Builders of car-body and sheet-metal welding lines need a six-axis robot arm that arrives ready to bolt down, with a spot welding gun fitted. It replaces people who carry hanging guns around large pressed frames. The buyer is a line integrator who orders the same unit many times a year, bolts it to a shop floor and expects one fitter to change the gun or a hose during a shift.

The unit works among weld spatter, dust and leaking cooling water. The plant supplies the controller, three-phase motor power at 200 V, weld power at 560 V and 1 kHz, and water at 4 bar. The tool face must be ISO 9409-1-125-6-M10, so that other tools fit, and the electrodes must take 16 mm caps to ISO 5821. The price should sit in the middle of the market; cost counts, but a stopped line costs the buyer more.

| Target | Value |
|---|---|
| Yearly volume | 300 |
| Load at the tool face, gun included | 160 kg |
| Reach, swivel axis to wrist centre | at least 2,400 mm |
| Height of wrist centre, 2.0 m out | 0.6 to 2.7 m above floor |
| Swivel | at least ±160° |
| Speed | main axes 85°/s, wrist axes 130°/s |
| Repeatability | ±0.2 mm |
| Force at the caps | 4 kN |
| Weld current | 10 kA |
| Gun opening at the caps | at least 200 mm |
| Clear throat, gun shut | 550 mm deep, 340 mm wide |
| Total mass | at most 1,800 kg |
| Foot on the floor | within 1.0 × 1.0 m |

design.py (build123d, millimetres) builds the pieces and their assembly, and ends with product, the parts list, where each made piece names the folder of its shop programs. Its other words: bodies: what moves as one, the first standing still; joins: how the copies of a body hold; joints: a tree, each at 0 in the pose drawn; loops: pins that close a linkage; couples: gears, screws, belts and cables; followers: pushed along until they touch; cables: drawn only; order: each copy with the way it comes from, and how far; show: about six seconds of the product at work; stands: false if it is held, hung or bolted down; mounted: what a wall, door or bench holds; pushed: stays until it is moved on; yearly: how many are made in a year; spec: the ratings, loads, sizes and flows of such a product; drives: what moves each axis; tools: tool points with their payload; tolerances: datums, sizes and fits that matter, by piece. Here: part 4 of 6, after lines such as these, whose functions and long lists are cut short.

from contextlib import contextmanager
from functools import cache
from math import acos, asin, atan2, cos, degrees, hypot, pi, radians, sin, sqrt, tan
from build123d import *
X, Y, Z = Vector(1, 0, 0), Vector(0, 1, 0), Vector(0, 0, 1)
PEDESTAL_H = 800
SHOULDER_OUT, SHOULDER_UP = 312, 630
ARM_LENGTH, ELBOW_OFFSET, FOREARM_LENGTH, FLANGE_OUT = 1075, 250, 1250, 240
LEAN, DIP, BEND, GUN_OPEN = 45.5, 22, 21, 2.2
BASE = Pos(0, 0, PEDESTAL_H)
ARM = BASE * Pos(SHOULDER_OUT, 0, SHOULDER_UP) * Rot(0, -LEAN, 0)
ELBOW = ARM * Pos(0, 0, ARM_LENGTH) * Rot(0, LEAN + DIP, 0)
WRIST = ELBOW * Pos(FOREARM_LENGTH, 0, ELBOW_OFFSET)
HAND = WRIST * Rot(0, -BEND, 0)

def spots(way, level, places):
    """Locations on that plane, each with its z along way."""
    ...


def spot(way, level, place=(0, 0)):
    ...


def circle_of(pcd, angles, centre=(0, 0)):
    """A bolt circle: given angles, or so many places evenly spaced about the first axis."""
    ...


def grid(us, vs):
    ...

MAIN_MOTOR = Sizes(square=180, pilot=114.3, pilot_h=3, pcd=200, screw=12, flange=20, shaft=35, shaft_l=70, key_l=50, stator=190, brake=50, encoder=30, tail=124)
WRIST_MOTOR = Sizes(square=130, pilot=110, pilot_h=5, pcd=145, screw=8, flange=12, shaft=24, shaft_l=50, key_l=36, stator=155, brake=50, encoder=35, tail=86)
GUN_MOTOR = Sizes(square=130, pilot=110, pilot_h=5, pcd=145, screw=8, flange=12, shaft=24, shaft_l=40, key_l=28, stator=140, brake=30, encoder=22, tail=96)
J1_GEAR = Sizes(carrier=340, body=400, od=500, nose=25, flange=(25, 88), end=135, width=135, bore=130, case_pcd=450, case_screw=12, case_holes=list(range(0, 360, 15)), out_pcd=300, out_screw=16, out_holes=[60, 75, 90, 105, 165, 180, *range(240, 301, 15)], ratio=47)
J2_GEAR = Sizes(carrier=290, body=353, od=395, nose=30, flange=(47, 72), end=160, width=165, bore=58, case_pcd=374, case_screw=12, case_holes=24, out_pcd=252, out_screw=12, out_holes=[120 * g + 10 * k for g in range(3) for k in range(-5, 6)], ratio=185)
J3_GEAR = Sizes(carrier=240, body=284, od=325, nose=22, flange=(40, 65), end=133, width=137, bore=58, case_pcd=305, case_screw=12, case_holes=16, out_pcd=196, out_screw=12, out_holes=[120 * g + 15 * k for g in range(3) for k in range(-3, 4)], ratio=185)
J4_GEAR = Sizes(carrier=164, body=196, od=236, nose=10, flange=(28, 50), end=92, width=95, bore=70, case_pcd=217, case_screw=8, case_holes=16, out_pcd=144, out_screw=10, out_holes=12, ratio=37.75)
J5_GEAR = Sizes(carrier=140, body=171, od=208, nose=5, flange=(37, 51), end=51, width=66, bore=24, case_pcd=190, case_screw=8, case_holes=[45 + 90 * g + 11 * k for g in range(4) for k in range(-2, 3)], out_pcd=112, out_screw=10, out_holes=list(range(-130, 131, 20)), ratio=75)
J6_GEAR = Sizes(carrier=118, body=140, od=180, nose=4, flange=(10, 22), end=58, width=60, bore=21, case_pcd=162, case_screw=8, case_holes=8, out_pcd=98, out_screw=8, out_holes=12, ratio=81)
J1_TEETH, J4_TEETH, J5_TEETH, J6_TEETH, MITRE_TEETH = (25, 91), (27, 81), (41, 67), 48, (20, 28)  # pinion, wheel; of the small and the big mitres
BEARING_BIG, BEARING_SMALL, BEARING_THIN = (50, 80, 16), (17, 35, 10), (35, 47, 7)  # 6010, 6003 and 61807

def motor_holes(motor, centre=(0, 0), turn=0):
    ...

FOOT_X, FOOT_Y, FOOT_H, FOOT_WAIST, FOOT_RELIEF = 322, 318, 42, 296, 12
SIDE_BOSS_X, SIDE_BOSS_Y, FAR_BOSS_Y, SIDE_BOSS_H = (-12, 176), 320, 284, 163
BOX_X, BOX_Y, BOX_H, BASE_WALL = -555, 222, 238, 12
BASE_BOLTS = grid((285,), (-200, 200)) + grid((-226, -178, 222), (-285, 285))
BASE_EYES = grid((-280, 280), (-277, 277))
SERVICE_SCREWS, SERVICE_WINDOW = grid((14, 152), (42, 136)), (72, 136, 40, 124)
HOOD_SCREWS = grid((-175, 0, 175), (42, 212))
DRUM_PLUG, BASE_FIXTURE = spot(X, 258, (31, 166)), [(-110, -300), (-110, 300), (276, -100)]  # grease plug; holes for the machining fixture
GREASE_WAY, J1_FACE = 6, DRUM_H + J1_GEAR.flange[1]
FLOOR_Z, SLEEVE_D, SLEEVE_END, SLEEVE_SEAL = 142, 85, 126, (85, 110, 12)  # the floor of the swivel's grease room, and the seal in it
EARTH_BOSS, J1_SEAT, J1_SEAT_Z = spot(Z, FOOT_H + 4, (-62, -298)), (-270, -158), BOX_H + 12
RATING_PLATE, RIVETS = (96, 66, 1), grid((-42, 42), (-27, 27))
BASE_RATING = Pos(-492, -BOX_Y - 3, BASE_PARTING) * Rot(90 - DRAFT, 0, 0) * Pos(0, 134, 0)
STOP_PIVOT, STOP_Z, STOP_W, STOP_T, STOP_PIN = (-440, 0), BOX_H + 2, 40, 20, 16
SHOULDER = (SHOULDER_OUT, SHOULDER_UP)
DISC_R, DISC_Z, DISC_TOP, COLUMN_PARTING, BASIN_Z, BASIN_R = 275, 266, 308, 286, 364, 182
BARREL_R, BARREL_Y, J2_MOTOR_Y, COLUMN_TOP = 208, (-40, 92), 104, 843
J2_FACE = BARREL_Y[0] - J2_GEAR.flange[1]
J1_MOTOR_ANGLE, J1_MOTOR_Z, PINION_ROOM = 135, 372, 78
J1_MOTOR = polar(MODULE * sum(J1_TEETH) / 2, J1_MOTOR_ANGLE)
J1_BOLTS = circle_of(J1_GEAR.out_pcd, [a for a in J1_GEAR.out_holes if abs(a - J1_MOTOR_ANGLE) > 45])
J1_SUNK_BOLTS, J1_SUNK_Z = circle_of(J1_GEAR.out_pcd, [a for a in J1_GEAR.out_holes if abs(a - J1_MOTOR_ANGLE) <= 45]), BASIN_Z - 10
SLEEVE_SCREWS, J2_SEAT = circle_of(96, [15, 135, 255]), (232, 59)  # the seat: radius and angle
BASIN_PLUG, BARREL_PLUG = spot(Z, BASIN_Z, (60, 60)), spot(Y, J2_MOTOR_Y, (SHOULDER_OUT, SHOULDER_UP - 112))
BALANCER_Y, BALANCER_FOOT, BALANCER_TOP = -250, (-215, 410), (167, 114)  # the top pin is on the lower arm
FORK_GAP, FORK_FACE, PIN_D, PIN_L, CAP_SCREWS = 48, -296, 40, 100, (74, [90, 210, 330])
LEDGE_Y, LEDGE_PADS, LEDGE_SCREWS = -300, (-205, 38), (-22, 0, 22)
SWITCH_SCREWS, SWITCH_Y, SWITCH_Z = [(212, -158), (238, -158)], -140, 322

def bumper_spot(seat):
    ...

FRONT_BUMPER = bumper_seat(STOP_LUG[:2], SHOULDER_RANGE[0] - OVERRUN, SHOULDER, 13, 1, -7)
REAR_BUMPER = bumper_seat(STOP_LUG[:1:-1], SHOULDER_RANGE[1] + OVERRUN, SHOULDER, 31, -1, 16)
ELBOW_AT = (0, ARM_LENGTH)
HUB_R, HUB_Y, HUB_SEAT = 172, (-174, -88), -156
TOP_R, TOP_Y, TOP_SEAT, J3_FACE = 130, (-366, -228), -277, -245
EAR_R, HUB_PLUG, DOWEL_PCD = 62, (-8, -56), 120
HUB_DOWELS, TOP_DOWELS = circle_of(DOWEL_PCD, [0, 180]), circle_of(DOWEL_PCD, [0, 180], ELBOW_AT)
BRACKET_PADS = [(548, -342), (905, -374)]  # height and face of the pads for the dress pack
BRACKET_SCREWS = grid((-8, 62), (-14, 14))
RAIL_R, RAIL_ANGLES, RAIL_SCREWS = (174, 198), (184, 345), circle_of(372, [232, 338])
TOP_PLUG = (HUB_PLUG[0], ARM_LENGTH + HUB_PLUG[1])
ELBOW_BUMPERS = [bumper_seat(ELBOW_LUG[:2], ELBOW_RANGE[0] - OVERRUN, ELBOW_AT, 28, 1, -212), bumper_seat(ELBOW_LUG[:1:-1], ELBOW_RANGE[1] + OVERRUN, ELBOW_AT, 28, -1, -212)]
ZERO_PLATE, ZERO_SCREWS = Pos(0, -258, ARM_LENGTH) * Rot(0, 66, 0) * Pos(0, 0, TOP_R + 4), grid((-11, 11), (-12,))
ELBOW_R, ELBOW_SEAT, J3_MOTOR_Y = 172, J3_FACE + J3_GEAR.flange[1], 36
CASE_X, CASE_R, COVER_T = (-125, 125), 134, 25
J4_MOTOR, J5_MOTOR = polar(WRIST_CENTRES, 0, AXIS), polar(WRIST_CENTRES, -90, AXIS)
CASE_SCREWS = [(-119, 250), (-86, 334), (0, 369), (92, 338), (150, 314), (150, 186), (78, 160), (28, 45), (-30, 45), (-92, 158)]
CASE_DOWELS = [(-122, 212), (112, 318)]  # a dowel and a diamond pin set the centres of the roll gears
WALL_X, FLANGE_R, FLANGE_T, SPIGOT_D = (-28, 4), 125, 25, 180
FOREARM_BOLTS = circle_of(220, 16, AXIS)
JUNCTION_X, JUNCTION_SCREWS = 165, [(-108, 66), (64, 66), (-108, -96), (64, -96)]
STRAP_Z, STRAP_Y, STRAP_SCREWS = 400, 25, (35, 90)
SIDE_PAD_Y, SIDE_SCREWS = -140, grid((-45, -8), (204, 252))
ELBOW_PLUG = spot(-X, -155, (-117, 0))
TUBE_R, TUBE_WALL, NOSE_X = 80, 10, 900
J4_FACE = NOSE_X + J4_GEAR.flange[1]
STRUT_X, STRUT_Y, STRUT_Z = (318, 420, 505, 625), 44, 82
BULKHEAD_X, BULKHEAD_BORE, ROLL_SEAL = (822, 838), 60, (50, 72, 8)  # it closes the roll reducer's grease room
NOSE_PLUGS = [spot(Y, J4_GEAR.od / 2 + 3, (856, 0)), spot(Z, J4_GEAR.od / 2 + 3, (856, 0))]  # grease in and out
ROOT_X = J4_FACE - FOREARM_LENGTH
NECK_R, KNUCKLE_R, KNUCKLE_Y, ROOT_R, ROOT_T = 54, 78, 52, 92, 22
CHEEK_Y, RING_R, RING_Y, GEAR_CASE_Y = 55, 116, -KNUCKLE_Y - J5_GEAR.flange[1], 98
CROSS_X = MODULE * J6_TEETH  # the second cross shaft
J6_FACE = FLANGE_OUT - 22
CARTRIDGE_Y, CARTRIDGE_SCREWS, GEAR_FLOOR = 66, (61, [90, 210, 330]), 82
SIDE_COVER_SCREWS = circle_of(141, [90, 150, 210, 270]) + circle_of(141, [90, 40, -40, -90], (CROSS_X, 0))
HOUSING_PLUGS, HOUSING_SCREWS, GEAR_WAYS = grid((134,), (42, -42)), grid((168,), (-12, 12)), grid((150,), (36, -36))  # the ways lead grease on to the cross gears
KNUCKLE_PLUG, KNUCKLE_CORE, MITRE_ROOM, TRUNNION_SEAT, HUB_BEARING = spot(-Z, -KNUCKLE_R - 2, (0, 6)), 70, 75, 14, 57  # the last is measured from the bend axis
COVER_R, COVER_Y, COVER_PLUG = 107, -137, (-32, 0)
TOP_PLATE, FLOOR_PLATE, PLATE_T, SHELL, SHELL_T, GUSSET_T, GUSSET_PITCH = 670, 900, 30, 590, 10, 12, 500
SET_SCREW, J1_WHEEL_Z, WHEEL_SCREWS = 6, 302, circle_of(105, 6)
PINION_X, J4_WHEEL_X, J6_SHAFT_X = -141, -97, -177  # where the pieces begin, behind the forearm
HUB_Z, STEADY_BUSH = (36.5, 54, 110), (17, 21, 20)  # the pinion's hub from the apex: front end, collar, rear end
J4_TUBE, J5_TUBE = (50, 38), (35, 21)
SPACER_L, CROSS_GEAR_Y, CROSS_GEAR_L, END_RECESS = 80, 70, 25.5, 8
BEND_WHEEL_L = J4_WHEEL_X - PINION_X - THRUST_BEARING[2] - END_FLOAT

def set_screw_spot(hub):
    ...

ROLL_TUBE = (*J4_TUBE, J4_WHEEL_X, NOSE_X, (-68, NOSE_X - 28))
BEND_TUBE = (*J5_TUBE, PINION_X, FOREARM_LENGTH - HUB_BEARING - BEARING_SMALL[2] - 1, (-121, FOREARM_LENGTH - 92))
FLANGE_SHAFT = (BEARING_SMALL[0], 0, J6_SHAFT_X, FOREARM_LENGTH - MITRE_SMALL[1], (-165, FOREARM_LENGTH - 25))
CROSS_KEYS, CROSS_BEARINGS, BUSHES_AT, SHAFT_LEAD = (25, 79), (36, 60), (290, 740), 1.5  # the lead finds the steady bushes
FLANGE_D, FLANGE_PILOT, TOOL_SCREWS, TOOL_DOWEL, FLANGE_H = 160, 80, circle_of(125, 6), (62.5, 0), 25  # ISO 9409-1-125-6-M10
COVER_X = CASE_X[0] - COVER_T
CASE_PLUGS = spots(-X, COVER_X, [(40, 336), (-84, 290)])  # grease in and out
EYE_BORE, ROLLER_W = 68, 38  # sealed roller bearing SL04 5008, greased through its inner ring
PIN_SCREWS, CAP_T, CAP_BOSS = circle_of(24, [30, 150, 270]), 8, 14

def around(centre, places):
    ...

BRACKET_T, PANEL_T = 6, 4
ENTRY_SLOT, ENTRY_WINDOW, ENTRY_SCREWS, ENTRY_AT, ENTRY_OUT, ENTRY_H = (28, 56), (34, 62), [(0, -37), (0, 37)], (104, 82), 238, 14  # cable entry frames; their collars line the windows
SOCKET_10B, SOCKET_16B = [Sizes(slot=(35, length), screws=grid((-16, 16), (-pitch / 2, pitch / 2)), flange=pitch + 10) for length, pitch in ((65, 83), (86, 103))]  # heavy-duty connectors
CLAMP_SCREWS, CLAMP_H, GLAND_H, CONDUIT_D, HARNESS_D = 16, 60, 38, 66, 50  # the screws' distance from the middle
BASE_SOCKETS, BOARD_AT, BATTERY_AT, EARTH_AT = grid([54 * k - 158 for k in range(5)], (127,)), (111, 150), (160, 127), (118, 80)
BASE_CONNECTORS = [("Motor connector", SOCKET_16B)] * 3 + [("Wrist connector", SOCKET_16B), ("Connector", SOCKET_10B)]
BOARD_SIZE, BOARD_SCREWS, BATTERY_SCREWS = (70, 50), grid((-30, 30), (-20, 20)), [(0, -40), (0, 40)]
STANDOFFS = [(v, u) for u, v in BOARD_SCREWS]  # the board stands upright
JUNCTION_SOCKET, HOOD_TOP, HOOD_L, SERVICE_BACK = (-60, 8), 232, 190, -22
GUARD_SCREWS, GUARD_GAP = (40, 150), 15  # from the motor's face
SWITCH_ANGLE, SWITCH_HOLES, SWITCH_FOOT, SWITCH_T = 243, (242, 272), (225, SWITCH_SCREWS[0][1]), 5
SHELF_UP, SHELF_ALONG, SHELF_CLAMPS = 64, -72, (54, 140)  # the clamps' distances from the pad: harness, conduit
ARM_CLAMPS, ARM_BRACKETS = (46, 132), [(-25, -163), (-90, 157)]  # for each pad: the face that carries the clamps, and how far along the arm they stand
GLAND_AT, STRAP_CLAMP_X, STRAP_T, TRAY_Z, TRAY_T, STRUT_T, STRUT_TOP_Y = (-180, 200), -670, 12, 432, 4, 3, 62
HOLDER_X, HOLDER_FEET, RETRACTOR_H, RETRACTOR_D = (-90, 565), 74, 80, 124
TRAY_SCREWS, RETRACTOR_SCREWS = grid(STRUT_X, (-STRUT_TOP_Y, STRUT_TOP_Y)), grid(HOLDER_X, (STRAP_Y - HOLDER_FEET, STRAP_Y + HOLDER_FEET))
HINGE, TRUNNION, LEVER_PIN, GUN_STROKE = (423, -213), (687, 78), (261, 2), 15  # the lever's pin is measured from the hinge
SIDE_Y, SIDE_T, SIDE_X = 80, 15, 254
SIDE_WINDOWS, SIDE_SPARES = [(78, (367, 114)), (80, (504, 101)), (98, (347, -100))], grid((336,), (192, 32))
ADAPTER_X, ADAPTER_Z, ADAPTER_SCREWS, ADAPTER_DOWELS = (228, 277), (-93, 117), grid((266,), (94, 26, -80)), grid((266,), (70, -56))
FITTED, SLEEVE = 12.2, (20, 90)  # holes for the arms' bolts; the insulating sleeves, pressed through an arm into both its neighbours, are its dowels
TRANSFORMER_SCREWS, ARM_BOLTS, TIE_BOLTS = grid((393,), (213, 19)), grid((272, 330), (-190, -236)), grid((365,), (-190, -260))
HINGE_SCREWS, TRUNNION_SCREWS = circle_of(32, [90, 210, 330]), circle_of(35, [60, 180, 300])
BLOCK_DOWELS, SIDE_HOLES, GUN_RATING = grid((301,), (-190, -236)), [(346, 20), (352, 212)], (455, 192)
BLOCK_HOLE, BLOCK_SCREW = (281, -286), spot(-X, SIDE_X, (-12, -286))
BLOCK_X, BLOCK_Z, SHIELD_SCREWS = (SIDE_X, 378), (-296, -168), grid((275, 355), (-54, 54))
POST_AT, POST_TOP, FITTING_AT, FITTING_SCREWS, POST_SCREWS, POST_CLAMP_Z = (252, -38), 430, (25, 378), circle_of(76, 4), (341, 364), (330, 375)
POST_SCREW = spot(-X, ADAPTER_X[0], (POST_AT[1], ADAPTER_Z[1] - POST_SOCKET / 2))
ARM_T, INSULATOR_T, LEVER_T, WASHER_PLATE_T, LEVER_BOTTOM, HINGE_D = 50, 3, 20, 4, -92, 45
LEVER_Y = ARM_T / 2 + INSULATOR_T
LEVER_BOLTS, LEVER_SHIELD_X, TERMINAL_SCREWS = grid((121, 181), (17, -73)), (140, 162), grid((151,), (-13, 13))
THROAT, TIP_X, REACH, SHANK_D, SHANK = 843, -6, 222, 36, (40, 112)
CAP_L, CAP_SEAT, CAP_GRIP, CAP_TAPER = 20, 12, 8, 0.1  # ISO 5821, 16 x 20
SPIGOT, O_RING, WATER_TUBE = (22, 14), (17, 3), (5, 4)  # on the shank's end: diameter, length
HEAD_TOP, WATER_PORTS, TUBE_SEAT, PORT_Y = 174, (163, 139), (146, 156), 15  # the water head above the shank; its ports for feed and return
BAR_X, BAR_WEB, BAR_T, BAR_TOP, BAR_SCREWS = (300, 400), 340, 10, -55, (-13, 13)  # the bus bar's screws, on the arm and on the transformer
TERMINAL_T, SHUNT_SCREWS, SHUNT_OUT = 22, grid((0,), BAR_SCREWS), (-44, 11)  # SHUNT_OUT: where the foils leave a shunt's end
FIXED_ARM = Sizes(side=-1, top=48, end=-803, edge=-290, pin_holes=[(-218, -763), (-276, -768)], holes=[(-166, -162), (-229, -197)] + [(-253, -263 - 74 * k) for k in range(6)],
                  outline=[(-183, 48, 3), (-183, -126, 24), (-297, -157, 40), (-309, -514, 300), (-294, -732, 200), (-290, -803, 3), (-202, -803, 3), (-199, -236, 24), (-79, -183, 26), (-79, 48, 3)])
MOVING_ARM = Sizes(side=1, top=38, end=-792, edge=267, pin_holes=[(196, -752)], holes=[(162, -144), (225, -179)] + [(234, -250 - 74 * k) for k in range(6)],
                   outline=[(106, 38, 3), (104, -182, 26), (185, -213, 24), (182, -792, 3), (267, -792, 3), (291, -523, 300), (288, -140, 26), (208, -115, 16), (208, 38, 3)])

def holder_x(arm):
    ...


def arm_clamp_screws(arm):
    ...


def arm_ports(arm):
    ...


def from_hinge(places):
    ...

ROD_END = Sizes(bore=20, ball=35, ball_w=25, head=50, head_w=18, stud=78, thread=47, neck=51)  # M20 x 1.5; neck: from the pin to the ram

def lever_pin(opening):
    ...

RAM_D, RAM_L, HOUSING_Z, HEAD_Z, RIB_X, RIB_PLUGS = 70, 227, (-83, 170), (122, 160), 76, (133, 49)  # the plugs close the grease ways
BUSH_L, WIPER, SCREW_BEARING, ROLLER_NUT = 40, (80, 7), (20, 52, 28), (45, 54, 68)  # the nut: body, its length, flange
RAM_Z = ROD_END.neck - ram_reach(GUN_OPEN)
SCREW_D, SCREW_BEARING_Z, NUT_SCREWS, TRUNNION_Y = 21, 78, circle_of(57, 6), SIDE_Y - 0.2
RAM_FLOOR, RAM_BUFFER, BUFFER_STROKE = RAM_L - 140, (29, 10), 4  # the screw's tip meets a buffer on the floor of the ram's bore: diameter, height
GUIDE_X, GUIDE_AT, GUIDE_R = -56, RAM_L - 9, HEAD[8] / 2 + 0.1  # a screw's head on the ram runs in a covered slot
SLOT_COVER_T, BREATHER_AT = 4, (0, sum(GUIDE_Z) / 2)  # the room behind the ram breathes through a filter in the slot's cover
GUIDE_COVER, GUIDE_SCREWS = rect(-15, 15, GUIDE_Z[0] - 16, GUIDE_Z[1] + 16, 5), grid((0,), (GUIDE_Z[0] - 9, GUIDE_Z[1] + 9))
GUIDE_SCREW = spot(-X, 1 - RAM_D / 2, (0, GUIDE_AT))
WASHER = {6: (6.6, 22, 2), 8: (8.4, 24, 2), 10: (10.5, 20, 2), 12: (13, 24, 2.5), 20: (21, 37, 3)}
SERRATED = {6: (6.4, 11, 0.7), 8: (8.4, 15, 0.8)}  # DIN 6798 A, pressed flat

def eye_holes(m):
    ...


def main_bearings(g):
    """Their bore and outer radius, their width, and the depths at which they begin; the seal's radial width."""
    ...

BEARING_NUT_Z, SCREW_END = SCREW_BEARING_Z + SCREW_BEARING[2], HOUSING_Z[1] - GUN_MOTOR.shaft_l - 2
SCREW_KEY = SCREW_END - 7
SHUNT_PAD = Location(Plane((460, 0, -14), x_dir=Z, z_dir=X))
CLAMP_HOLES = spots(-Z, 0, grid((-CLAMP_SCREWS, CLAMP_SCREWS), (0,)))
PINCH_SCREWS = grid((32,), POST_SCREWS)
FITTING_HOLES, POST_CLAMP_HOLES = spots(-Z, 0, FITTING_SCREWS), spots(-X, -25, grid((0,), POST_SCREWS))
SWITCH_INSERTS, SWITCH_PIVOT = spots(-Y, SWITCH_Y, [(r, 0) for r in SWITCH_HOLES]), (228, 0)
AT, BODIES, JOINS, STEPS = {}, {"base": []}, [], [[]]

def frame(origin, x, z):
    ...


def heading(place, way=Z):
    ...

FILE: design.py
def xyz(vector):
    return [round(v, 6) + 0 for v in vector]


def on(place, others):
    return [place * other for other in others]


def put(body, name, *places, way=Z, travel=80, path=(), joined=None, **words):
    """Adds copies of a piece in one step. They come along way, or leave along path, in the first one's own frame.
    joined: the copy that each is joined to, and how."""
    copies = [f"{name}-{len(AT.get(name, [])) + k + 1}" for k in range(len(places))]
    AT.setdefault(name, []).extend(places)
    BODIES.setdefault(body, []).extend(copies)
    JOINS.extend([copy, *joined] for copy in copies if joined)
    moves = {"path": [xyz(heading(places[0], move)) for move in path]} if path else {"from": xyz(heading(places[0], way)), "travel": travel}
    STEPS[-1].append({"put": copies, **(words or moves)})
    return copies[0]


@contextmanager
def unit():
    """The parts of a bought unit go in together, the way that the first one does."""
    STEPS.append([])
    yield
    steps = STEPS.pop()
    STEPS[-1].append({**steps[0], "put": [copy for step in steps for copy in step["put"]]})


@contextmanager
def group(name, way, travel, **words):
    """What is put inside is built aside, and then goes in as one."""
    STEPS.append([])
    yield
    steps = STEPS.pop()
    STEPS[-1].extend([{"group": name, "steps": steps}, {"put": ["@" + name], **(words or {"from": xyz(way), "travel": travel})}])


# Socket screws are of class 12.9 and go in with thread locker, which also seals those that reach into a grease room. The faces between
# castings, reducers, motors and covers, the dowels and the grease plugs get liquid gasket.
def screws(body, d, length, places, painted=False, beside=None, aside=150, lift=30):
    """beside: the place whose axis they stand round, where they have to be brought in from the side."""
    name = f"{'Painted screw' if painted else 'Screw'} M{d}x{length}"
    if beside is None:
        put(body, name, *places, travel=length + 2)
    for place in places if beside is not None else ():
        middle = (place.inverse() * beside).position
        put(body, name, place, path=[Z * (length + lift), -Vector(middle.X, middle.Y).normalized() * aside])


def plugs(body, *places):
    for place in places:
        put(body, "Grease plug", place, travel=16)


def washers(body, d, places, travel=30):
    """Returns where the heads or nuts bear."""
    put(body, f"Washer M{d}", *places, travel=travel)
    return [place * Pos(0, 0, WASHER[d][2]) for place in places]


def bolts(body, d, length, heads, nuts):
    screws(body, d, length, washers(body, d, heads))
    put(body, f"Nut M{d}", *washers(body, d, nuts), travel=40)


def key(body, shaft, place, middle, path=(), kind="Key", joined=None):
    put(body, f"{kind} {shaft}", place * Pos(0, 0, middle), way=X, travel=8, path=path, joined=joined)


def bearing(name, outer, inner, place, way=Z, travel=80, shaft=None, seat=None, fit="press"):
    """outer, inner: the bodies of its rings. shaft: what it is fitted on; seat: what it is set in with retaining compound."""
    with unit():
        rings = put(outer, f"{name} outer ring", place, way=way, travel=travel, joined=seat and (seat, "glue")), put(inner, f"{name} inner ring", place, joined=shaft and (shaft, fit))
    return rings


def reducer(name, g, case, carrier, drive=None, way=Z):
    """case, carrier, drive: the body and the place of each."""
    (body, place), (_, _, width, depths, seal) = case, main_bearings(g)
    with unit():
        put(body, f"{name} reducer case", place, way=way, travel=g.width + 60)
        put(carrier[0], f"{name} reducer carrier", carrier[1])
        put(body, f"{name} main bearing", *[place * Pos(0, 0, -depth - width) for depth in depths])
        put(body, f"{name} reducer seal", place * Pos(0, 0, -g.nose - seal))
        if drive:
            put(drive[0], f"{name} reducer input", drive[1])


def case_screws(body, g, place, length, sunk=0):
    screws(body, g.case_screw, length, on(place, spots(Z, -g.flange[0] - sunk, circle_of(g.case_pcd, g.case_holes))), painted=True)


MOTORS, SOCKETS = {"Main motor": MAIN_MOTOR, "Wrist motor": WRIST_MOTOR, "Gun motor": GUN_MOTOR}, {}
HUB_AT = Pos(0, 0, 8)  # a pinion's hub, from its motor's face


def motor(axis, kind, body, place, hub, bore, length, turn=0):
    """A motor with the hub on its shaft, and its screws. hub: its name and place; turn: where the sockets look."""
    m, rotor, housing = MOTORS[kind], f"{axis} rotor", place * Rot(0, 0, turn)
    with group(f"{axis} motor", heading(place, -Z), 260):
        with unit():
            for part in ("stator", "brake", "encoder"):
                put(body, f"{kind} {part}", housing)
            put(rotor, f"{kind} rotor", place)
        put(rotor, hub[0], place * hub[1], travel=100)
        put(rotor, "Set screw", place * HUB_AT * set_screw_spot(bore + 20), travel=24)
    screws(body, m.screw, length, on(place, spots(-Z, -m.flange, motor_holes(m))))
    SOCKETS[axis] = [(body, housing * spot(-X, m.square / 2 + 20, (0, 26 - m.stator))), (body, housing * spot(-X, m.tail / 2 + 14, (0, -m.stator - m.brake - m.encoder / 2)))]


def pedestal():
    floor = put("base", "Floor plate", Pos())
    shells = [put("base", "Shell", spot(way, -way.X * SHELL / 2, (0, PEDESTAL_H / 2)), way=-Z, joined=(floor, "weld")) for way in (X, -X)]
    for out in (X, Y, -X, -Y):
        for side in (-1, 1):
            foot = out * (SHELL / 2) + out.cross(Z) * (side * GUSSET_PITCH / 2 - GUSSET_T / 2) + Z * PLATE_T
            JOINS.append([put("base", "Gusset", frame(foot, out, out.cross(Z)), way=X, joined=(floor, "weld")), shells[foot.X > 0], "weld"])
    top = put("base", "Top plate", Pos(0, 0, PEDESTAL_H - PLATE_T))
    JOINS.extend([shells + ["weld"]] + [[top, shell, "weld"] for shell in shells])


CONNECTOR_PLATE = BASE * frame((BOX_X, 0, 0), -Y, -X)
SERVICE_Y = -SIDE_BOSS_Y - BRACKET_T
SERVICE_BRACKET = BASE * spot(-Y, SERVICE_Y, (SERVICE_SCREWS[0][0], 0))
ENTRIES = [BASE * spot(-Y, SERVICE_Y, ENTRY_AT), SERVICE_BRACKET * frame((SERVICE_BACK + BRACKET_T, ENTRY_AT[1] + 18, ENTRY_OUT), -Z, X)]
EARTH, BASE_EARTH = CONNECTOR_PLATE * spot(-Z, 0, EARTH_AT), BASE * EARTH_BOSS * Rot(0, 0, 90)
BOARD = CONNECTOR_PLATE * spot(-Z, -10, BOARD_AT) * Rot(0, 0, -90)


def connector(body, place, name, size):
    put(body, name, place)
    screws(body, 4, 10, on(place, spots(Z, 5, size.screws)), beside=place, aside=60)


def earth(name, stud, place):
    """A terminal on a serrated washer, which bites into bare metal."""
    put("base", f"Serrated washer M{stud}", place, travel=10)
    put("base", name, place * Pos(0, 0, SERRATED[stud][2]), travel=10)
    screws("base", stud, 16, [place * Pos(0, 0, SERRATED[stud][2] + 1)])


def rating_plate(body, place, holder):
    put(body, "Rating plate", place, travel=10)
    put(body, "Rivet", *on(place, spots(Z, RATING_PLATE[2], RIVETS)), travel=10, joined=(holder, "press"))


def base():
    put("base", "Base", BASE)
    put("base", "Base bolt", *washers("base", 20, on(BASE, spots(Z, FOOT_H - 2, BASE_BOLTS))))
    put("base", "Eye bolt", *[BASE * place * Rot(0, 0, 105) for place in spots(Z, FOOT_H - 2, BASE_EYES)])
    plugs("base", BASE * DRUM_PLUG)
    earth("Earth lug", 8, BASE_EARTH)
    rating_plate("base", BASE * BASE_RATING, "Base-1")
    put("base", "Sleeve seal", BASE * Pos(0, 0, FLOOR_Z - SLEEVE_SEAL[2]), joined=("Base-1", "press"))
    put("stop lever", "Stop lever", BASE * spot(Z, STOP_Z, STOP_PIVOT), travel=30)
    put("base", "Shoulder screw", BASE * spot(Z, STOP_Z, STOP_PIVOT), travel=50)
    with group("connector plate", -X, 80):
        put("base", "Connector plate", CONNECTOR_PLATE)
        for at, kind in zip(BASE_SOCKETS, BASE_CONNECTORS):
            connector("base", CONNECTOR_PLATE * spot(Z, PANEL_T, at) * Rot(0, 0, 180), *kind)
        earth("Earth terminal", 6, EARTH)
        put("base", "Stop nut", CONNECTOR_PLATE * spot(Z, PANEL_T, EARTH_AT), travel=16)
        put("base", "Standoff", *on(CONNECTOR_PLATE, spots(-Z, 0, around(BOARD_AT, STANDOFFS))))
        board, battery = BOARD, CONNECTOR_PLATE * spot(-Z, 0, BATTERY_AT)
        put("base", "Battery board", board)
        screws("base", 3, 6, on(board, spots(Z, 1.6, BOARD_SCREWS)))
        put("base", "Battery", battery)
        screws("base", 4, 8, on(battery, spots(Z, 3, BATTERY_SCREWS)))
    screws("base", 6, 12, on(CONNECTOR_PLATE, spots(Z, PANEL_T, HOOD_SCREWS[::2])))
    put("base", "Hood lid", BASE * frame((BOX_X - PANEL_T, 0, HOOD_SCREWS[1][1]), Z, -X), way=X)
    screws("base", 6, 16, on(CONNECTOR_PLATE, spots(Z, PANEL_T + 3, HOOD_SCREWS[1::2])))
    put("base", "Service plate", BASE * spot(-Y, -SIDE_BOSS_Y))
    screws("base", 6, 16, on(BASE, spots(-Y, SERVICE_Y, SERVICE_SCREWS[2:])))
    put("base", "Service bracket", SERVICE_BRACKET)
    screws("base", 6, 20, on(BASE, spots(-Y, SERVICE_Y - BRACKET_T, SERVICE_SCREWS[:2])))
    for place in ENTRIES:
        put("base", "Cable entry", place, travel=20)
        screws("base", 5, 20, on(place, spots(Z, ENTRY_H, ENTRY_SCREWS)))


def swivel():
    place, meshed = BASE * spot(Z, J1_FACE), Rot(0, 0, J1_MOTOR_ANGLE)
    reducer("Swivel", J1_GEAR, ("base", place), ("column", place), ("swivel wheel", place * meshed))
    case_screws("base", J1_GEAR, place, 70, sunk=13)
    wheel = BASE * Pos(0, 0, J1_WHEEL_Z) * meshed
    put("swivel wheel", "Swivel wheel", wheel)
    screws("swivel wheel", 8, 35, on(wheel, spots(Z, 24, WHEEL_SCREWS)))
    put("column", "Column", BASE, travel=120)
    screws("column", 16, 110, on(BASE, spots(Z, BASIN_Z, J1_BOLTS)), painted=True)
    screws("column", 16, 100, on(BASE, spots(Z, J1_SUNK_Z, J1_SUNK_BOLTS)), painted=True)
    put("column", "Cable sleeve", BASE * Pos(0, 0, BASIN_Z), travel=250)
    screws("column", 5, 12, on(BASE, spots(Z, BASIN_Z + 5, SLEEVE_SCREWS)))
    motor("swivel", "Main motor", "column", BASE * Pos(*J1_MOTOR, J1_MOTOR_Z) * meshed * Rot(180, 0, 0), ("Swivel pinion", HUB_AT), MAIN_MOTOR.shaft, 35, turn=90)
    plugs("column", BASE * BASIN_PLUG, BASE * BARREL_PLUG)
    for bumper in (FRONT_BUMPER, REAR_BUMPER):
        put("column", "Bumper", BASE * bumper_spot(bumper), travel=20)


LIMIT_SWITCH = BASE * Pos(SHOULDER_OUT, 0, SHOULDER_UP) * Rot(0, -SWITCH_ANGLE, 0)
ELBOW_CARRIER = ARM * spot(-Y, J3_FACE, ELBOW_AT)


def hub_pins(carrier):
    """The hub's seat centres the carrier, the diamond pin clocks it, and the screws carry the torque."""
    put("lower arm", "Diamond pin", carrier * spot(Z, -15, HUB_DOWELS[0]), joined=("Lower arm-1", "press"))
    put("lower arm", "Dowel 8x24", carrier * spot(Z, 1, HUB_DOWELS[1]), joined=("Lower arm-1", "press"))


def shoulder():
    case, carrier = BASE * spot(-Y, J2_FACE, SHOULDER), ARM * spot(-Y, J2_FACE)
    reducer("Shoulder", J2_GEAR, ("column", case), ("lower arm", carrier))
    case_screws("column", J2_GEAR, case, 45)
    motor("shoulder", "Main motor", "column", BASE * spot(-Y, J2_MOTOR_Y, SHOULDER), ("Shoulder reducer input", Pos()), MAIN_MOTOR.shaft, 35, turn=180)
    with group("lower arm", -Y, 260):
        put("lower arm", "Lower arm", ARM)
        hub_pins(carrier)
        hub_pins(ELBOW_CARRIER)
        put("lower arm", "Dog rail", ARM * spot(-Y, HUB_Y[1]), way=-Z)
        screws("lower arm", 6, 16, on(ARM, spots(Y, HUB_Y[1], RAIL_SCREWS)))
        plugs("lower arm", ARM * spot(-Y, HUB_SEAT + 18, HUB_PLUG), ARM * spot(-Y, TOP_SEAT + 6, TOP_PLUG))
        put("lower arm", "Zero plate", ARM * ZERO_PLATE, travel=10)
        screws("lower arm", 5, 10, on(ARM * ZERO_PLATE, spots(Z, 2, ZERO_SCREWS)))
        for bumper in ELBOW_BUMPERS:
            put("lower arm", "Bumper", ARM * bumper_spot(bumper), travel=20)
    screws("lower arm", 12, 65, on(ARM, spots(-Y, HUB_SEAT, circle_of(J2_GEAR.out_pcd, J2_GEAR.out_holes))), painted=True)
    with group("limit switch", -Y, 120):
        put("column", "Switch bracket", BASE * Pos(*SWITCH_FOOT, SWITCH_Z) * Rot(0, 0, 90))
        with unit():
            put("column", "Limit switch", LIMIT_SWITCH, way=Y)
            put("switch lever", "Switch lever", LIMIT_SWITCH)
        screws("column", 5, 16, [LIMIT_SWITCH * place * Pos(0, 0, SWITCH_T) for place in SWITCH_INSERTS])
    screws("column", 6, 12, on(BASE, spots(Z, SWITCH_Z + SWITCH_T, SWITCH_SCREWS)))
    spacers = on(AT["Main motor stator"][-1], eye_holes(MAIN_MOTOR))
    put("column", "Guard spacer", *spacers)
    put("column", "Motor guard", BASE * frame((SHOULDER_OUT, J2_MOTOR_Y, SHOULDER_UP + MAIN_MOTOR.square / 2 + GUARD_GAP + PANEL_T), -X, -Z), way=-Z)
    screws("column", 8, 30, [place * Pos(0, 0, GUARD_GAP + PANEL_T) for place in spacers])


SPRING_FOOT, SPRING_TOP = (BASE * spot(Y, BALANCER_Y, BALANCER_FOOT)).position, (ARM * spot(Y, BALANCER_Y, BALANCER_TOP)).position
SPRING_WAY, SPRING_NOW = (SPRING_TOP - SPRING_FOOT).normalized(), (SPRING_TOP - SPRING_FOOT).length


def balancer():
    """The gas spring is pinned in empty, and charged with nitrogen afterwards."""
    ends = [("spring rod", frame(SPRING_FOOT, Y.cross(SPRING_WAY), SPRING_WAY)), ("spring cylinder", frame(SPRING_TOP, SPRING_WAY.cross(Y), -SPRING_WAY))]
    with group("balancer", Z, 0, turn={"at": xyz(SPRING_FOOT), "axis": xyz(Y), "angle": 22}, path=[[0, 0, 110], [0, -200, 0]]):
        with unit():
            for (body, place), name in zip(ends, ("Gas spring rod", "Gas spring cylinder")):
                put(body, name, place)
        for body, place in ends:
            eye = put(body, "Balancer eye", place, way=-Z)
            put(body, "Balancer bearing", place * spot(Y, -ROLLER_W / 2), joined=(eye, "press"))
    for body, place in (("column", BASE * spot(-Y, FORK_FACE, BALANCER_FOOT)), ("lower arm", ARM * spot(-Y, FORK_FACE, BALANCER_TOP))):
        put(body, "Balancer pin", place, travel=PIN_L + 5)
        put(body, "Pin cap", place)
        put(body, "Grease nipple", place * Pos(0, 0, CAP_BOSS), travel=10)
        screws(body, 8, 25, on(place, spots(Z, CAP_BOSS, PIN_SCREWS)), painted=True)
        screws(body, 8, 20, on(place, spots(Z, CAP_T, circle_of(*CAP_SCREWS))), painted=True)


FOREARM = ELBOW * Pos(0, 0, ELBOW_OFFSET)
ROLL_SHAFT, BEND_SHAFT = FOREARM * spot(X, 0), FOREARM * frame((0, 0, 0), -Z, X)  # z runs along the forearm, x to the shaft's motor
JUNCTION = ELBOW * spot(X, JUNCTION_X)


def elbow():
    case = ELBOW * spot(-Y, J3_FACE)
    with group("elbow", Y, 120):
        put("upper arm", "Elbow housing", ELBOW)
        plugs("upper arm", ELBOW * ELBOW_PLUG)
        reducer("Elbow", J3_GEAR, ("upper arm", case), ("lower arm", ELBOW_CARRIER))
        case_screws("upper arm", J3_GEAR, case, 45)
        motor("elbow", "Main motor", "upper arm", ELBOW * spot(-Y, J3_MOTOR_Y), ("Elbow reducer input", Pos()), MAIN_MOTOR.shaft, 40, turn=-90)
    screws("lower arm", 12, 55, on(ARM, spots(-Y, TOP_SEAT, circle_of(J3_GEAR.out_pcd, J3_GEAR.out_holes, ELBOW_AT))), painted=True)


def forearm():
    rear_key, front_key = ROLL_TUBE[-1]
    with group("roll shaft", heading(ELBOW, -X), 1050):
        tube = put("roll shaft", "Roll tube", ROLL_SHAFT)
        bearing("6010", "upper arm", "roll shaft", ROLL_SHAFT * Pos(0, 0, WALL_X[0]), way=-Z, travel=100, shaft=tube)
        key("roll shaft", J4_TUBE[0], ROLL_SHAFT, rear_key)
        put("roll shaft", "Roll wheel", ROLL_SHAFT * Pos(0, 0, J4_WHEEL_X), way=-Z, joined=(tube, "press"))
    with group("forearm", heading(FOREARM, X), NOSE_X):
        put("upper arm", "Forearm", FOREARM)
        plugs("upper arm", *on(FOREARM, NOSE_PLUGS))
    screws("upper arm", 10, 45, on(ELBOW, spots(X, CASE_X[1] + FLANGE_T, FOREARM_BOLTS)), painted=True, beside=FOREARM, lift=60)
    put("upper arm", "Roll seal", ROLL_SHAFT * Pos(0, 0, BULKHEAD_X[1] - ROLL_SEAL[2]), joined=("Forearm-1", "press"))
    key("roll shaft", J4_TUBE[0], ROLL_SHAFT, front_key, path=[X * 10, Z * 80])
    place = FOREARM * spot(X, J4_FACE)
    reducer("Roll", J4_GEAR, ("upper arm", place), ("wrist", place), ("roll shaft", place))
    case_screws("upper arm", J4_GEAR, place, 40)
    put("upper arm", "Junction plate", JUNCTION)
    screws("upper arm", 6, 12, on(JUNCTION, spots(Z, PANEL_T, JUNCTION_SCREWS)))
    connector("upper arm", JUNCTION * spot(Z, PANEL_T, JUNCTION_SOCKET), "Connector", SOCKET_10B)

def cross_shaft(body, x, turn):
    """A cartridge with its shaft and mitre gear, and then its spur gear."""
    place = HAND * spot(Y, 0, (x, 0))
    shaft_at = place * Rot(0, 0, turn)
    with group(body, heading(HAND, Y), 100):
        shaft = put(body, "Cross shaft", shaft_at)
        rings = [bearing("6003", "hand", body, place * Pos(0, 0, y), way=way, shaft=shaft) for y, way in zip(CROSS_BEARINGS, (-Z, Z))]
        cartridge = put("hand", "Cartridge", place)
        JOINS.extend([outer, cartridge, "press"] for outer, _ in rings)
        key(body, BEARING_SMALL[0], shaft_at, CROSS_KEYS[0])
        put(body, "Small mitre gear", shaft_at, way=-Z, joined=(shaft, "press"))
    screws("hand", 5, 16, on(HAND, spots(Y, CARTRIDGE_Y + 6, circle_of(*CARTRIDGE_SCREWS, (x, 0)))))
    key(body, BEARING_SMALL[0], shaft_at, CROSS_KEYS[1], path=[X * 4, Z * 40])
    put(body, "Cross gear", shaft_at * Pos(0, 0, CROSS_GEAR_Y))
    screws(body, 6, 12, washers(body, 6, [shaft_at * Pos(0, 0, CROSS_GEAR_Y + CROSS_GEAR_L - END_RECESS)]))
    return cartridge


def bend_tube():
    """It stays in the forearm when the wrist is taken off. The sealed bearing in the roll reducer and the two bushes put the shafts' whirl above 4500 rpm."""
    rear_key, front_key = BEND_TUBE[-1]
    with group("bend tube", heading(WRIST, X), 1100):
        tube = put("bend shaft", "Bend tube", BEND_SHAFT)
        for z, way in zip(BUSHES_AT, (-Z, Z)):
            put("bend shaft", "Steady bush", BEND_SHAFT * Pos(0, 0, z), way=way, travel=480, joined=(tube, "glue"))
    bearing("61807", "roll shaft", "bend shaft", BEND_SHAFT * Pos(0, 0, J4_FACE - 4 - BEARING_THIN[2]), travel=260, shaft=tube, fit="glue")
    key("bend shaft", J5_TUBE[0], BEND_SHAFT, front_key, joined=(tube, "glue"))
    put("bend shaft", "Thrust bearing", BEND_SHAFT * Pos(0, 0, PINION_X + BEND_WHEEL_L), way=-Z)
    key("bend shaft", J5_TUBE[0], BEND_SHAFT, rear_key, path=[X * 8, -Z * 80])
    wheel = put("bend shaft", "Bend wheel", BEND_SHAFT * Pos(0, 0, PINION_X), way=-Z, joined=(tube, "glue"))
    bearing("6010", "upper arm", "bend shaft", BEND_SHAFT * Pos(0, 0, PINION_X), way=-Z, shaft=wheel)


def wrist_shafts():
    """The mitre pinion on its hub, and the long shaft that the wrist brings along; that slides through its bearing, and is set with retaining compound."""
    apex = WRIST * frame((0, 0, 0), -Z, -X)
    with group("wrist shafts", heading(WRIST, -X), 320):
        hub = put("bend shaft", "Pinion hub", apex)
        key("bend shaft", J5_TUBE[0], apex, sum(HUB_Z[:2]) / 2, kind="Short key")
        put("bend shaft", "Mitre pinion", apex, way=-Z, joined=(hub, "press"))
        put("bend shaft", "Needle bearing", apex * Pos(0, 0, HUB_Z[0]), way=-Z, joined=(hub, "press"))
        _, inner = bearing("6003", "bend shaft", "flange rotor", apex * Pos(0, 0, HUB_BEARING), seat=hub)
        bearing("6010", "wrist", "bend shaft", apex * Pos(0, 0, HUB_BEARING), shaft=hub)
        with group("flange shaft", heading(WRIST, X), 1450):
            shaft = put("flange rotor", "Flange shaft", ROLL_SHAFT, joined=(inner, "glue"))
            key("flange rotor", BEARING_SMALL[0], ROLL_SHAFT, FLANGE_SHAFT[-1][1])
            put("flange rotor", "Small mitre gear", WRIST * spot(-X, 0), way=-Z, joined=(shaft, "glue"))
    put("wrist", "Bearing spacer", WRIST * spot(X, 0), way=-Z, travel=1400)


def wrist():
    with group("wrist", heading(WRIST, X), 1450):
        put("wrist", "Wrist body", WRIST)
        plugs("wrist", WRIST * KNUCKLE_PLUG)
        wrist_shafts()
        _, trunnion = bearing("6010", "wrist", "hand", WRIST * spot(Y, KNUCKLE_Y - TRUNNION_SEAT))
        put("hand", "Bend housing", HAND, way=X, travel=220)
        carrier, cover, meshed = WRIST * spot(Y, -KNUCKLE_Y), HAND * spot(-Y, RING_Y), [Rot(0, 0, 180 / count) for count in MITRE_TEETH]
        with group("bend reducer", heading(WRIST, -Y), 120):
            reducer("Bend", J5_GEAR, ("hand", HAND * spot(Y, -KNUCKLE_Y)), ("wrist", carrier), ("bend input", carrier * meshed[1].inverse()))
            put("bend input", "Mitre wheel", WRIST * spot(-Y, 0) * meshed[1], way=-Z, joined=("Bend reducer input-1", "press"))
        screws("wrist", 10, 70, on(carrier, spots(-Z, 11 - J5_GEAR.width, circle_of(J5_GEAR.out_pcd, J5_GEAR.out_holes))))
        put("hand", "Wrist cover", cover)
        screws("hand", 8, 50, on(cover, spots(Z, RING_Y - COVER_Y - 11, circle_of(J5_GEAR.case_pcd, J5_GEAR.case_holes))), painted=True)
        plugs("hand", cover * spot(Z, RING_Y - COVER_Y - 1, COVER_PLUG), *on(HAND, spots(-Y, -91, HOUSING_PLUGS)))
        screws("hand", 6, 10, on(HAND, spots(-Y, -102, HOUSING_SCREWS)), painted=True)
        rear = 180 / MITRE_TEETH[0] + BEND  # each gear is turned so that its teeth stand in its mate's gaps
        front = 180 / J6_TEETH - rear
        JOINS.append([cross_shaft("rear cross shaft", 0, rear), trunnion, "press"])
        cross_shaft("front cross shaft", CROSS_X, front)
        put("hand", "Side cover", HAND * spot(Y, GEAR_CASE_Y))
        screws("hand", 5, 12, on(HAND, spots(Y, GEAR_CASE_Y + 4, SIDE_COVER_SCREWS)), painted=True)
        place, flange = HAND * spot(X, J6_FACE), HAND * spot(X, FLANGE_OUT - FLANGE_H)
        with group("flange reducer", heading(HAND, X), 120):
            reducer("Flange", J6_GEAR, ("hand", place), ("gun", place), ("flange input", place * meshed[0] * Rot(0, 0, -front)))
            put("flange input", "Small mitre gear", HAND * spot(X, CROSS_X) * meshed[0] * Rot(0, 0, -front), way=-Z, joined=("Flange reducer input-1", "press"))
        case_screws("hand", J6_GEAR, place, 25)
        put("gun", "Tool flange", flange)
        screws("gun", 8, 25, on(flange, spots(Z, FLANGE_H - 9, circle_of(J6_GEAR.out_pcd, J6_GEAR.out_holes))))
    screws("wrist", 10, 40, on(WRIST, spots(X, ROOT_X + ROOT_T, circle_of(J4_GEAR.out_pcd, J4_GEAR.out_holes))), painted=True, beside=WRIST)


def wrist_motors():
    (y0, z0), (y1, z1) = CASE_DOWELS
    put("upper arm", "Dowel 8x24", ELBOW * spot(-X, CASE_X[0] + 12, (y0, z0)), joined=("Elbow housing-1", "press"))
    put("upper arm", "Short diamond pin", ELBOW * spot(X, CASE_X[0] - 12, (y1, z1)) * Rot(0, 0, degrees(atan2(z1 - z0, y1 - y0))), way=-Z, joined=("Elbow housing-1", "press"))
    put("upper arm", "Gear cover", ELBOW, way=-X)
    screws("upper arm", 8, 30, on(ELBOW, spots(-X, COVER_X + 9, CASE_SCREWS)), painted=True)
    plugs("upper arm", *on(ELBOW, CASE_PLUGS))
    key("flange rotor", BEARING_SMALL[0], ROLL_SHAFT, FLANGE_SHAFT[-1][0])
    motor("roll", "Wrist motor", "upper arm", ELBOW * spot(X, COVER_X, J4_MOTOR), ("Roll pinion", HUB_AT), WRIST_MOTOR.shaft, 25, turn=-90)
    motor("bend", "Wrist motor", "upper arm", ELBOW * spot(X, COVER_X, J5_MOTOR) * Rot(0, 0, -90), ("Bend pinion", HUB_AT), WRIST_MOTOR.shaft, 25)
    put("upper arm", "Motor spacer", ROLL_SHAFT * Pos(0, 0, COVER_X), way=-Z)
    motor("flange", "Wrist motor", "upper arm", ROLL_SHAFT * Pos(0, 0, COVER_X - SPACER_L), ("Wrist coupling", Pos()), WRIST_MOTOR.shaft, 110, turn=180)


SHUT = HAND * Pos(HINGE[0], 0, HINGE[1])
JAW, GUN_PIN = SHUT * Rot(0, -GUN_OPEN, 0), lever_pin(GUN_OPEN)
ACTUATOR = HAND * Pos(TRUNNION[0], 0, TRUNNION[1]) * Rot(0, degrees(atan2(TRUNNION[0] - GUN_PIN[0], TRUNNION[1] - GUN_PIN[1])), 0)
POST, SIDE_OUT = HAND * Pos(*POST_AT), SIDE_Y + SIDE_T


def holder_place(arm, place):
    return place * Pos(holder_x(arm), 0, -THROAT) * Rot(0, 0, 90 + 90 * arm.side)


def hose_elbows(arm, place):
    """Water in, and water out; their hoses come down the arm."""
    return [place * port * Rot(0, 0, turn) for port, turn in zip(spots(Y, PORT_Y, arm_ports(arm)), (-110, -40))]


def electrode(body, name, arm, place, bolt_places):
    """An arm with its water head, holder, water tube, cap, hose elbows and the sleeves for its bolts."""
    put(body, name, place)
    holder = holder_place(arm, place)
    head = put(body, "Water head", place * Pos(holder_x(arm), 0, -THROAT), way=-Z, travel=150, joined=(f"{name}-1", "glue"))
    with group(f"holder of the {name.lower()}", heading(holder, -Z), 90):
        copy = put(body, "Electrode holder", holder, joined=(f"{name}-1", "clamp"))
        put(body, "O-ring", holder * Pos(0, 0, SHANK[1] + SPIGOT[1] / 2), travel=12)
    put(body, "Water tube", holder, joined=(head, "press"), in_place="threaded")
    put(body, "Electrode cap", holder * spot(X, REACH - CAP_L), travel=12, joined=(copy, "press"))
    screws(body, 10, 40, on(place, spots(-Y, 6 - ARM_T / 2, arm_clamp_screws(arm))))
    put(body, "Hose elbow", *hose_elbows(arm, place), travel=10)
    put(body, "Insulating sleeve", *on(place, spots(-Y, SLEEVE[1] / 2, bolt_places)), joined=(f"{name}-1", "press"))


SHUNT_ENDS = [HAND * SHUNT_PAD, JAW * Pos(TERMINAL_SCREWS[0][0], 0, MOVING_ARM.top + TERMINAL_T)]


def shunt_end(body, place, length):
    put(body, "Shunt end", place, travel=30)
    screws(body, 10, length, washers(body, 10, on(place, spots(Z, BAR_T, SHUNT_SCREWS))))


def jaw():
    electrode("jaw", "Moving arm", MOVING_ARM, JAW, LEVER_BOLTS)
    put("jaw", "Terminal block", JAW)
    shunt_end("jaw", SHUNT_ENDS[1], 50)
    for way in (Y, -Y):
        layer = lambda inner, thickness: JAW * spot(-Y, inner + thickness if way == Y else -inner)
        put("jaw", "Lever insulator", layer(ARM_T / 2, INSULATOR_T), way=Z * -way.Y)
        lever = put("jaw", "Lever", layer(LEVER_Y, LEVER_T), way=Z * -way.Y)
        put("jaw", "Hinge bush", layer(LEVER_Y, LEVER_T), way=Z * -way.Y, joined=(lever, "press"))
        put("jaw", "Washer plate", layer(LEVER_Y + LEVER_T, WASHER_PLATE_T), way=Z * -way.Y)
        if way == Y:
            put("gun", "Hinge pin", HAND * spot(-Y, 0, HINGE), travel=100)
    outer = LEVER_Y + LEVER_T + WASHER_PLATE_T
    for way, pair in ((Y, LEVER_BOLTS[::3]), (-Y, LEVER_BOLTS[1:3])):
        bolts("jaw", 12, 130, on(JAW, spots(way, way.Y * outer, pair)), on(JAW, spots(-way, -way.Y * outer, pair)))
    put("jaw", "Moving shield", JAW * Pos(0, 0, LEVER_BOTTOM - 3), path=[-Z * 24, -X * 220])
    screws("jaw", 6, 12, on(JAW, spots(-Z, LEVER_BOTTOM - 3, grid(LEVER_SHIELD_X, (-LEVER_Y - LEVER_T / 2, LEVER_Y + LEVER_T / 2)))))


def actuator():
    housing, top = put("actuator", "Actuator housing", ACTUATOR), ACTUATOR * Pos(0, 0, RAM_Z + RAM_L)
    with group("spindle", heading(ACTUATOR, -Z), 240):
        with unit():
            spindle = put("gun rotor", "Roller screw", ACTUATOR)
            put("ram", "Roller nut", top)
        with group("ram", heading(ACTUATOR, -Z), 160):
            ram = put("ram", "Ram", ACTUATOR * Pos(0, 0, RAM_Z))
            put("ram", "Ram buffer", ACTUATOR * Pos(0, 0, RAM_Z + RAM_FLOOR), travel=150, joined=(ram, "glue"))
        screws("ram", 5, 20, on(top, spots(Z, 10, NUT_SCREWS)))
        bearing("ZKLN", "actuator", "gun rotor", ACTUATOR * Pos(0, 0, SCREW_BEARING_Z), shaft=spindle, seat=housing)
        put("gun rotor", "Bearing nut", ACTUATOR * Pos(0, 0, BEARING_NUT_Z), travel=30)
        key("gun rotor", SCREW_BEARING[0], ACTUATOR, SCREW_KEY)
    for name, level in (("Ram bush", WIPER[1]), ("Wiper", 0)):
        put("actuator", name, ACTUATOR * Pos(0, 0, HOUSING_Z[0] + level), way=-Z, travel=200, joined=(housing, "press"))
    put("actuator", "Button screw", *on(ACTUATOR, spots(X, RIB_X, grid((0,), RIB_PLUGS))), travel=14)
    put("ram", "Screw M8x10", ACTUATOR * Pos(0, 0, RAM_Z) * GUIDE_SCREW, travel=40)
    outside = GUIDE_X - SLOT_COVER_T
    put("actuator", "Slot cover", ACTUATOR * spot(X, outside), way=-Z, travel=10)
    screws("actuator", 5, 12, on(ACTUATOR, spots(-X, outside, GUIDE_SCREWS)))
    put("actuator", "Breather", ACTUATOR * spot(-X, outside, BREATHER_AT), travel=10)
    motor("gun", "Gun motor", "actuator", ACTUATOR * spot(-Z, HOUSING_Z[1]), ("Gun coupling", Pos()), GUN_MOTOR.shaft, 25)
    for way in (Y, -Y):
        put("actuator", "Trunnion bush", ACTUATOR * spot(way, way.Y * (TRUNNION_Y - 15)), joined=(housing, "press"))
    put("ram", "Lock nut", ACTUATOR * spot(-Z, RAM_Z))
    with unit():
        put("ram", "Rod end", ACTUATOR * spot(-Z, RAM_Z - ROD_END.neck))
        put("jaw", "Rod end ball", JAW * Pos(LEVER_PIN[0], 0, LEVER_PIN[1]))


def gun_body():
    put("gun", "Side plate", HAND * spot(-Y, SIDE_OUT))
    middle = (SIDE_Y + LEVER_Y) / 2
    put("gun", "Spacer block", HAND * Pos(0, middle, 0), way=-Y)
    put("gun", "Arm insulator", HAND * spot(-Y, LEVER_Y))
    with group("fixed arm", heading(HAND, -Y), 120):
        electrode("gun", "Fixed arm", FIXED_ARM, SHUT, from_hinge(ARM_BOLTS))
        foot = HINGE[1] + FIXED_ARM.top
        put("gun", "Bus bar", HAND * frame((BAR_WEB, 0, (foot + BAR_TOP) / 2), Z, X), way=X)
        screws("gun", 10, 25, on(HAND, spots(Z, foot + BAR_T, grid(BAR_X[:1], BAR_SCREWS))))
    put("gun", "Arm insulator", HAND * spot(-Y, -ARM_T / 2))
    put("gun", "Tie spacer", *on(HAND, spots(-Y, LEVER_Y, TIE_BOLTS)))
    put("gun", "Spacer block", HAND * Pos(0, -middle, 0), way=-Y)
    put("gun", "Transformer", HAND, way=-Y, travel=200)
    screws("gun", 10, 25, on(HAND, spots(-Z, BAR_TOP - BAR_T, grid(BAR_X[1:], BAR_SCREWS))))
    shunt_end("gun", SHUNT_ENDS[0], 30)
    put("gun", "Fixed shield", HAND * Pos(0, 0, BLOCK_Z[0] - 3), way=X, travel=220)
    screws("gun", 6, 12, on(HAND, spots(-Z, BLOCK_Z[0] - 3, SHIELD_SCREWS)))
    with group("jaw", heading(HAND, -Y), 200):
        jaw()
    put("gun", "Side plate", HAND * spot(-Y, -SIDE_Y))
    near, far = lambda places: on(HAND, spots(-Y, -SIDE_OUT, places)), lambda places: on(HAND, spots(Y, SIDE_OUT, places))
    for k, way in enumerate((Y, -Y), 1):
        put("gun", "Pull dowel", *on(HAND, spots(way, way.Y * (SIDE_Y - 12), BLOCK_DOWELS)), joined=(f"Spacer block-{k}", "press"))
    bolts("gun", 12, 210, far(ARM_BOLTS), near(ARM_BOLTS))
    bolts("gun", 10, 210, far(TIE_BOLTS), near(TIE_BOLTS))
    screws("gun", 8, 12, [HAND * Pos(0, -middle, 0) * BLOCK_SCREW])
    rating_plate("gun", near([GUN_RATING])[0] * Rot(0, 0, 90), "Side plate-2")
    with group("actuator", heading(ACTUATOR), 460):
        actuator()
    for side in (near, far):
        screws("gun", 10, 30, side(TRANSFORMER_SCREWS))
        screws("gun", 6, 25, side(around(HINGE, HINGE_SCREWS)))
        screws("gun", 6, 12, side(SIDE_SPARES))
        trunnion = side([TRUNNION])[0]
        put("gun", "Trunnion", trunnion)
        screws("gun", 6, 20, on(trunnion, spots(Z, 8, TRUNNION_SCREWS)))
    for y in (-LEVER_Y, ROD_END.ball_w / 2):
        put("jaw", "Pin spacer", JAW * spot(Y, y, LEVER_PIN), way=X)
    put("jaw", "Lever pin", JAW * spot(-Y, -LEVER_Y - LEVER_T, LEVER_PIN), travel=110)
    screws("jaw", 8, 16, washers("jaw", 8, [JAW * spot(Y, LEVER_Y + LEVER_T, LEVER_PIN)]))


POST_PLATE_X = POST_AT[0] - 25 - BRACKET_T


def gun():
    """For a change, the gun comes off its adapter as one: six screws, and on each side a dowel and a diamond pin that are drawn by their threads."""
    put("gun", "Dowel 10x24", HAND * spot(X, FLANGE_OUT - 11, TOOL_DOWEL), joined=("Tool flange-1", "press"))
    put("gun", "Adapter", HAND, way=X)
    screws("gun", 10, 50, on(HAND, spots(X, ADAPTER_X[1], TOOL_SCREWS)))
    with group("gun", heading(HAND, X), 60):
        gun_body()
    for k, way in enumerate((Y, -Y), 1):
        upper, lower = on(HAND, spots(way, way.Y * (SIDE_Y - 12), ADAPTER_DOWELS))
        put("gun", "Pull dowel", upper, joined=(f"Side plate-{k}", "press"))
        put("gun", "Diamond pull pin", lower * Rot(0, 0, 90), joined=(f"Side plate-{k}", "press"))
        screws("gun", 8, 30, on(HAND, spots(way, way.Y * SIDE_OUT, ADAPTER_SCREWS)))
    post = put("gun", "Post", POST)
    screws("gun", 8, 30, [HAND * POST_SCREW])
    with group("conduit end", heading(HAND), 110):
        put("gun", "Post clamp", POST, joined=(post, "clamp"))
        screws("gun", 6, 40, on(POST, spots(-Y, -24, PINCH_SCREWS)))
        put("gun", "Post plate", HAND * spot(X, POST_PLATE_X), way=-Z)
        screws("gun", 6, 16, [POST * place * Pos(0, 0, BRACKET_T) for place in POST_CLAMP_HOLES])
        put("gun", "Conduit fitting", HAND * spot(-X, POST_PLATE_X, FITTING_AT))
        screws("gun", 5, 16, on(HAND, spots(X, POST_PLATE_X + BRACKET_T, around(FITTING_AT, FITTING_SCREWS))))


CLAMPS = {"Conduit clamp": [], "Harness clamp": [], "End clamp": []}  # the body and the middle of each, with z along what it holds
TRAY = ELBOW * Pos(0, 0, TRAY_Z)
RETRACTOR = TRAY * Pos(0, STRAP_Y, TRAY_T + RETRACTOR_H)
WEAR_RINGS = [("upper arm", WRIST * frame((-304, -185, -5), Y, (0.42, 0, -0.9))), ("hand", WRIST * frame((-81, -200, 13), Y, (0.42, 0, 0.9))), ("hand", WRIST * frame((-75, -120, 245), X, (0, 0.45, 0.89)))]


def clamp(body, name, place, sheet_t=BRACKET_T):
    with unit():
        put(body, name, place, travel=10)
        if name == "Conduit clamp":
            put(body, "Clamp latch", place)
    screws(body, 8, 16 if sheet_t == BRACKET_T else 25, [place * hole * Pos(0, 0, sheet_t) for hole in CLAMP_HOLES])
    CLAMPS[name].append((body, place * spot(Y, 0, (0, GLAND_H if name == "End clamp" else CLAMP_H))))


def bracket(body, name, place, face_x, along, distances):
    with group(f"{name.lower()} with clamps", -Y, 80):
        put(body, name, place)
        for kind, distance in zip(("Harness clamp", "Conduit clamp"), distances):
            clamp(body, kind, place * frame((face_x, along, distance), Z, X))


def dress_pack():
    ledge = BASE * frame((LEDGE_PADS[0], LEDGE_Y, COLUMN_PARTING + 2), Z, -Y)
    bracket("column", "Rear bracket", ledge, SHELF_UP, SHELF_ALONG, SHELF_CLAMPS)
    screws("column", 10, 20, on(ledge, spots(Z, BRACKET_T, grid((0,), LEDGE_SCREWS))))
    for name, (height, level), (leg, along) in zip(("Lower bracket", "Upper bracket"), BRACKET_PADS, ARM_BRACKETS):
        place = ARM * spot(-Y, level, (0, height))
        bracket("lower arm", name, place, leg, along, ARM_CLAMPS)
        screws("lower arm", 8, 16, on(place, spots(Z, BRACKET_T, BRACKET_SCREWS)))
    with group("elbow bracket with clamp", -Y, 100):
        put("upper arm", "Elbow bracket", ELBOW * spot(-Y, SIDE_PAD_Y))
        clamp("upper arm", "End clamp", ELBOW * frame((GLAND_AT[0], SIDE_PAD_Y, GLAND_AT[1]), Z, Y))
    screws("upper arm", 6, 16, on(ELBOW, spots(-Y, SIDE_PAD_Y - BRACKET_T, SIDE_SCREWS)))
    strap = ELBOW * Pos(0, STRAP_Y, STRAP_Z)
    with group("strap with clamp", heading(ELBOW), 60):
        put("upper arm", "Strap", strap)
        clamp("upper arm", "Conduit clamp", strap * frame((STRAP_CLAMP_X, 0, 0), -Y, -Z), STRAP_T)
    put("upper arm", "Tray spacer", *on(strap, spots(Z, STRAP_T, grid(STRAP_SCREWS, (0,)))))
    for way in (Y, -Y):
        put("upper arm", "Strut", *[FOREARM * frame((x, -way.Y * (TUBE_R - 4), (TRAY_Z - ELBOW_OFFSET + STRUT_Z) / 2), Z, way) for x in STRUT_X], way=X)
    screws("upper arm", 6, 12, on(FOREARM, spots(Z, STRUT_Z + STRUT_T, grid(STRUT_X, (-STRUT_Y, STRUT_Y)))))
    put("upper arm", "Tray", TRAY)
    screws("upper arm", 8, 50, on(TRAY, spots(Z, TRAY_T, grid(STRAP_SCREWS, (STRAP_Y,)))))
    screws("upper arm", 6, 16, on(TRAY, spots(Z, TRAY_T, TRAY_SCREWS)))
    put("upper arm", "Stop nut", *on(TRAY, spots(-Z, -STRUT_T, TRAY_SCREWS)), path=[Z * 12, X * 32])
    with unit():
        put("upper arm", "Retractor tube", RETRACTOR)
        put("upper arm", "Retractor end", *[RETRACTOR * Pos(x, 0, 0) * Rot(0, 0, turn) for x, turn in zip(HOLDER_X, (0, 180))])
    screws("upper arm", 6, 20, on(TRAY, spots(Z, TRAY_T + 8, RETRACTOR_SCREWS)))
    put("upper arm", "Stop nut", *on(TRAY, spots(-Z, 0, RETRACTOR_SCREWS)), travel=12)
    for k, (_, place) in enumerate(WEAR_RINGS, 1):
        put(f"wear ring {k}", "Wear ring", place, way=-X if k < 3 else -Y)


for stage in (pedestal, base, swivel, shoulder, balancer, elbow, forearm, bend_tube, wrist, wrist_motors, gun, dress_pack):
    stage()


# ---------------------------------------------------------------- cables and hoses
FRAMES = {"base": BASE, "column": BASE, "lower arm": ARM, "upper arm": ELBOW, "wrist": WRIST, "gun": HAND, "jaw": JAW, "actuator": ACTUATOR}
BLACK, ORANGE, GREEN, BLUE, EARTH_LEAD = "#141414 rubber", "#e8672a rubber", "#3f9a35 rubber", "#1565c8 rubber", "#9ab82c rubber"


def via(body, *points):
    """Points of a cable's way in the body's own frame; a fourth item is its direction there."""
    return [(body, (FRAMES[body] * Pos(*p[:3])).position, heading(FRAMES[body], p[3]) if len(p) > 3 else None) for p in points]


def into(body, place, way=Z):
    return [(body, place.position, heading(place, way))]


def cable(d, finish, way):
    steps = [(b[1] - a[1]).normalized() for a, b in zip(way, way[1:])]
    directions = [given or before + after for (_, _, given), before, after in zip(way, steps[:1] + steps, steps + steps[-1:])]
    return {"d": d, "finish": finish, "through": [[body, xyz(at), xyz(direction.normalized())] for (body, at, _), direction in zip(way, directions)]}


def up_the_swivel(start, x, y):
    """From the inside of the base, under the reducer and up through the cable sleeve."""
    return start + via("base", (x - 290, 1.6 * y, 62 - x), (x - 100, y, 32 - 0.6 * x, X), (x, y, SLEEVE_END - 14, Z)) + via("column", (x, y, BASIN_Z + 6, Z))


def from_connector(k, u, v):
    return into("base", CONNECTOR_PLATE * spot(-Z, 0, around(BASE_SOCKETS[k], [(u, v)])[0]))


def through(name, k, way):
    body, place = CLAMPS[name][k]
    return into(body, place, Z * way)
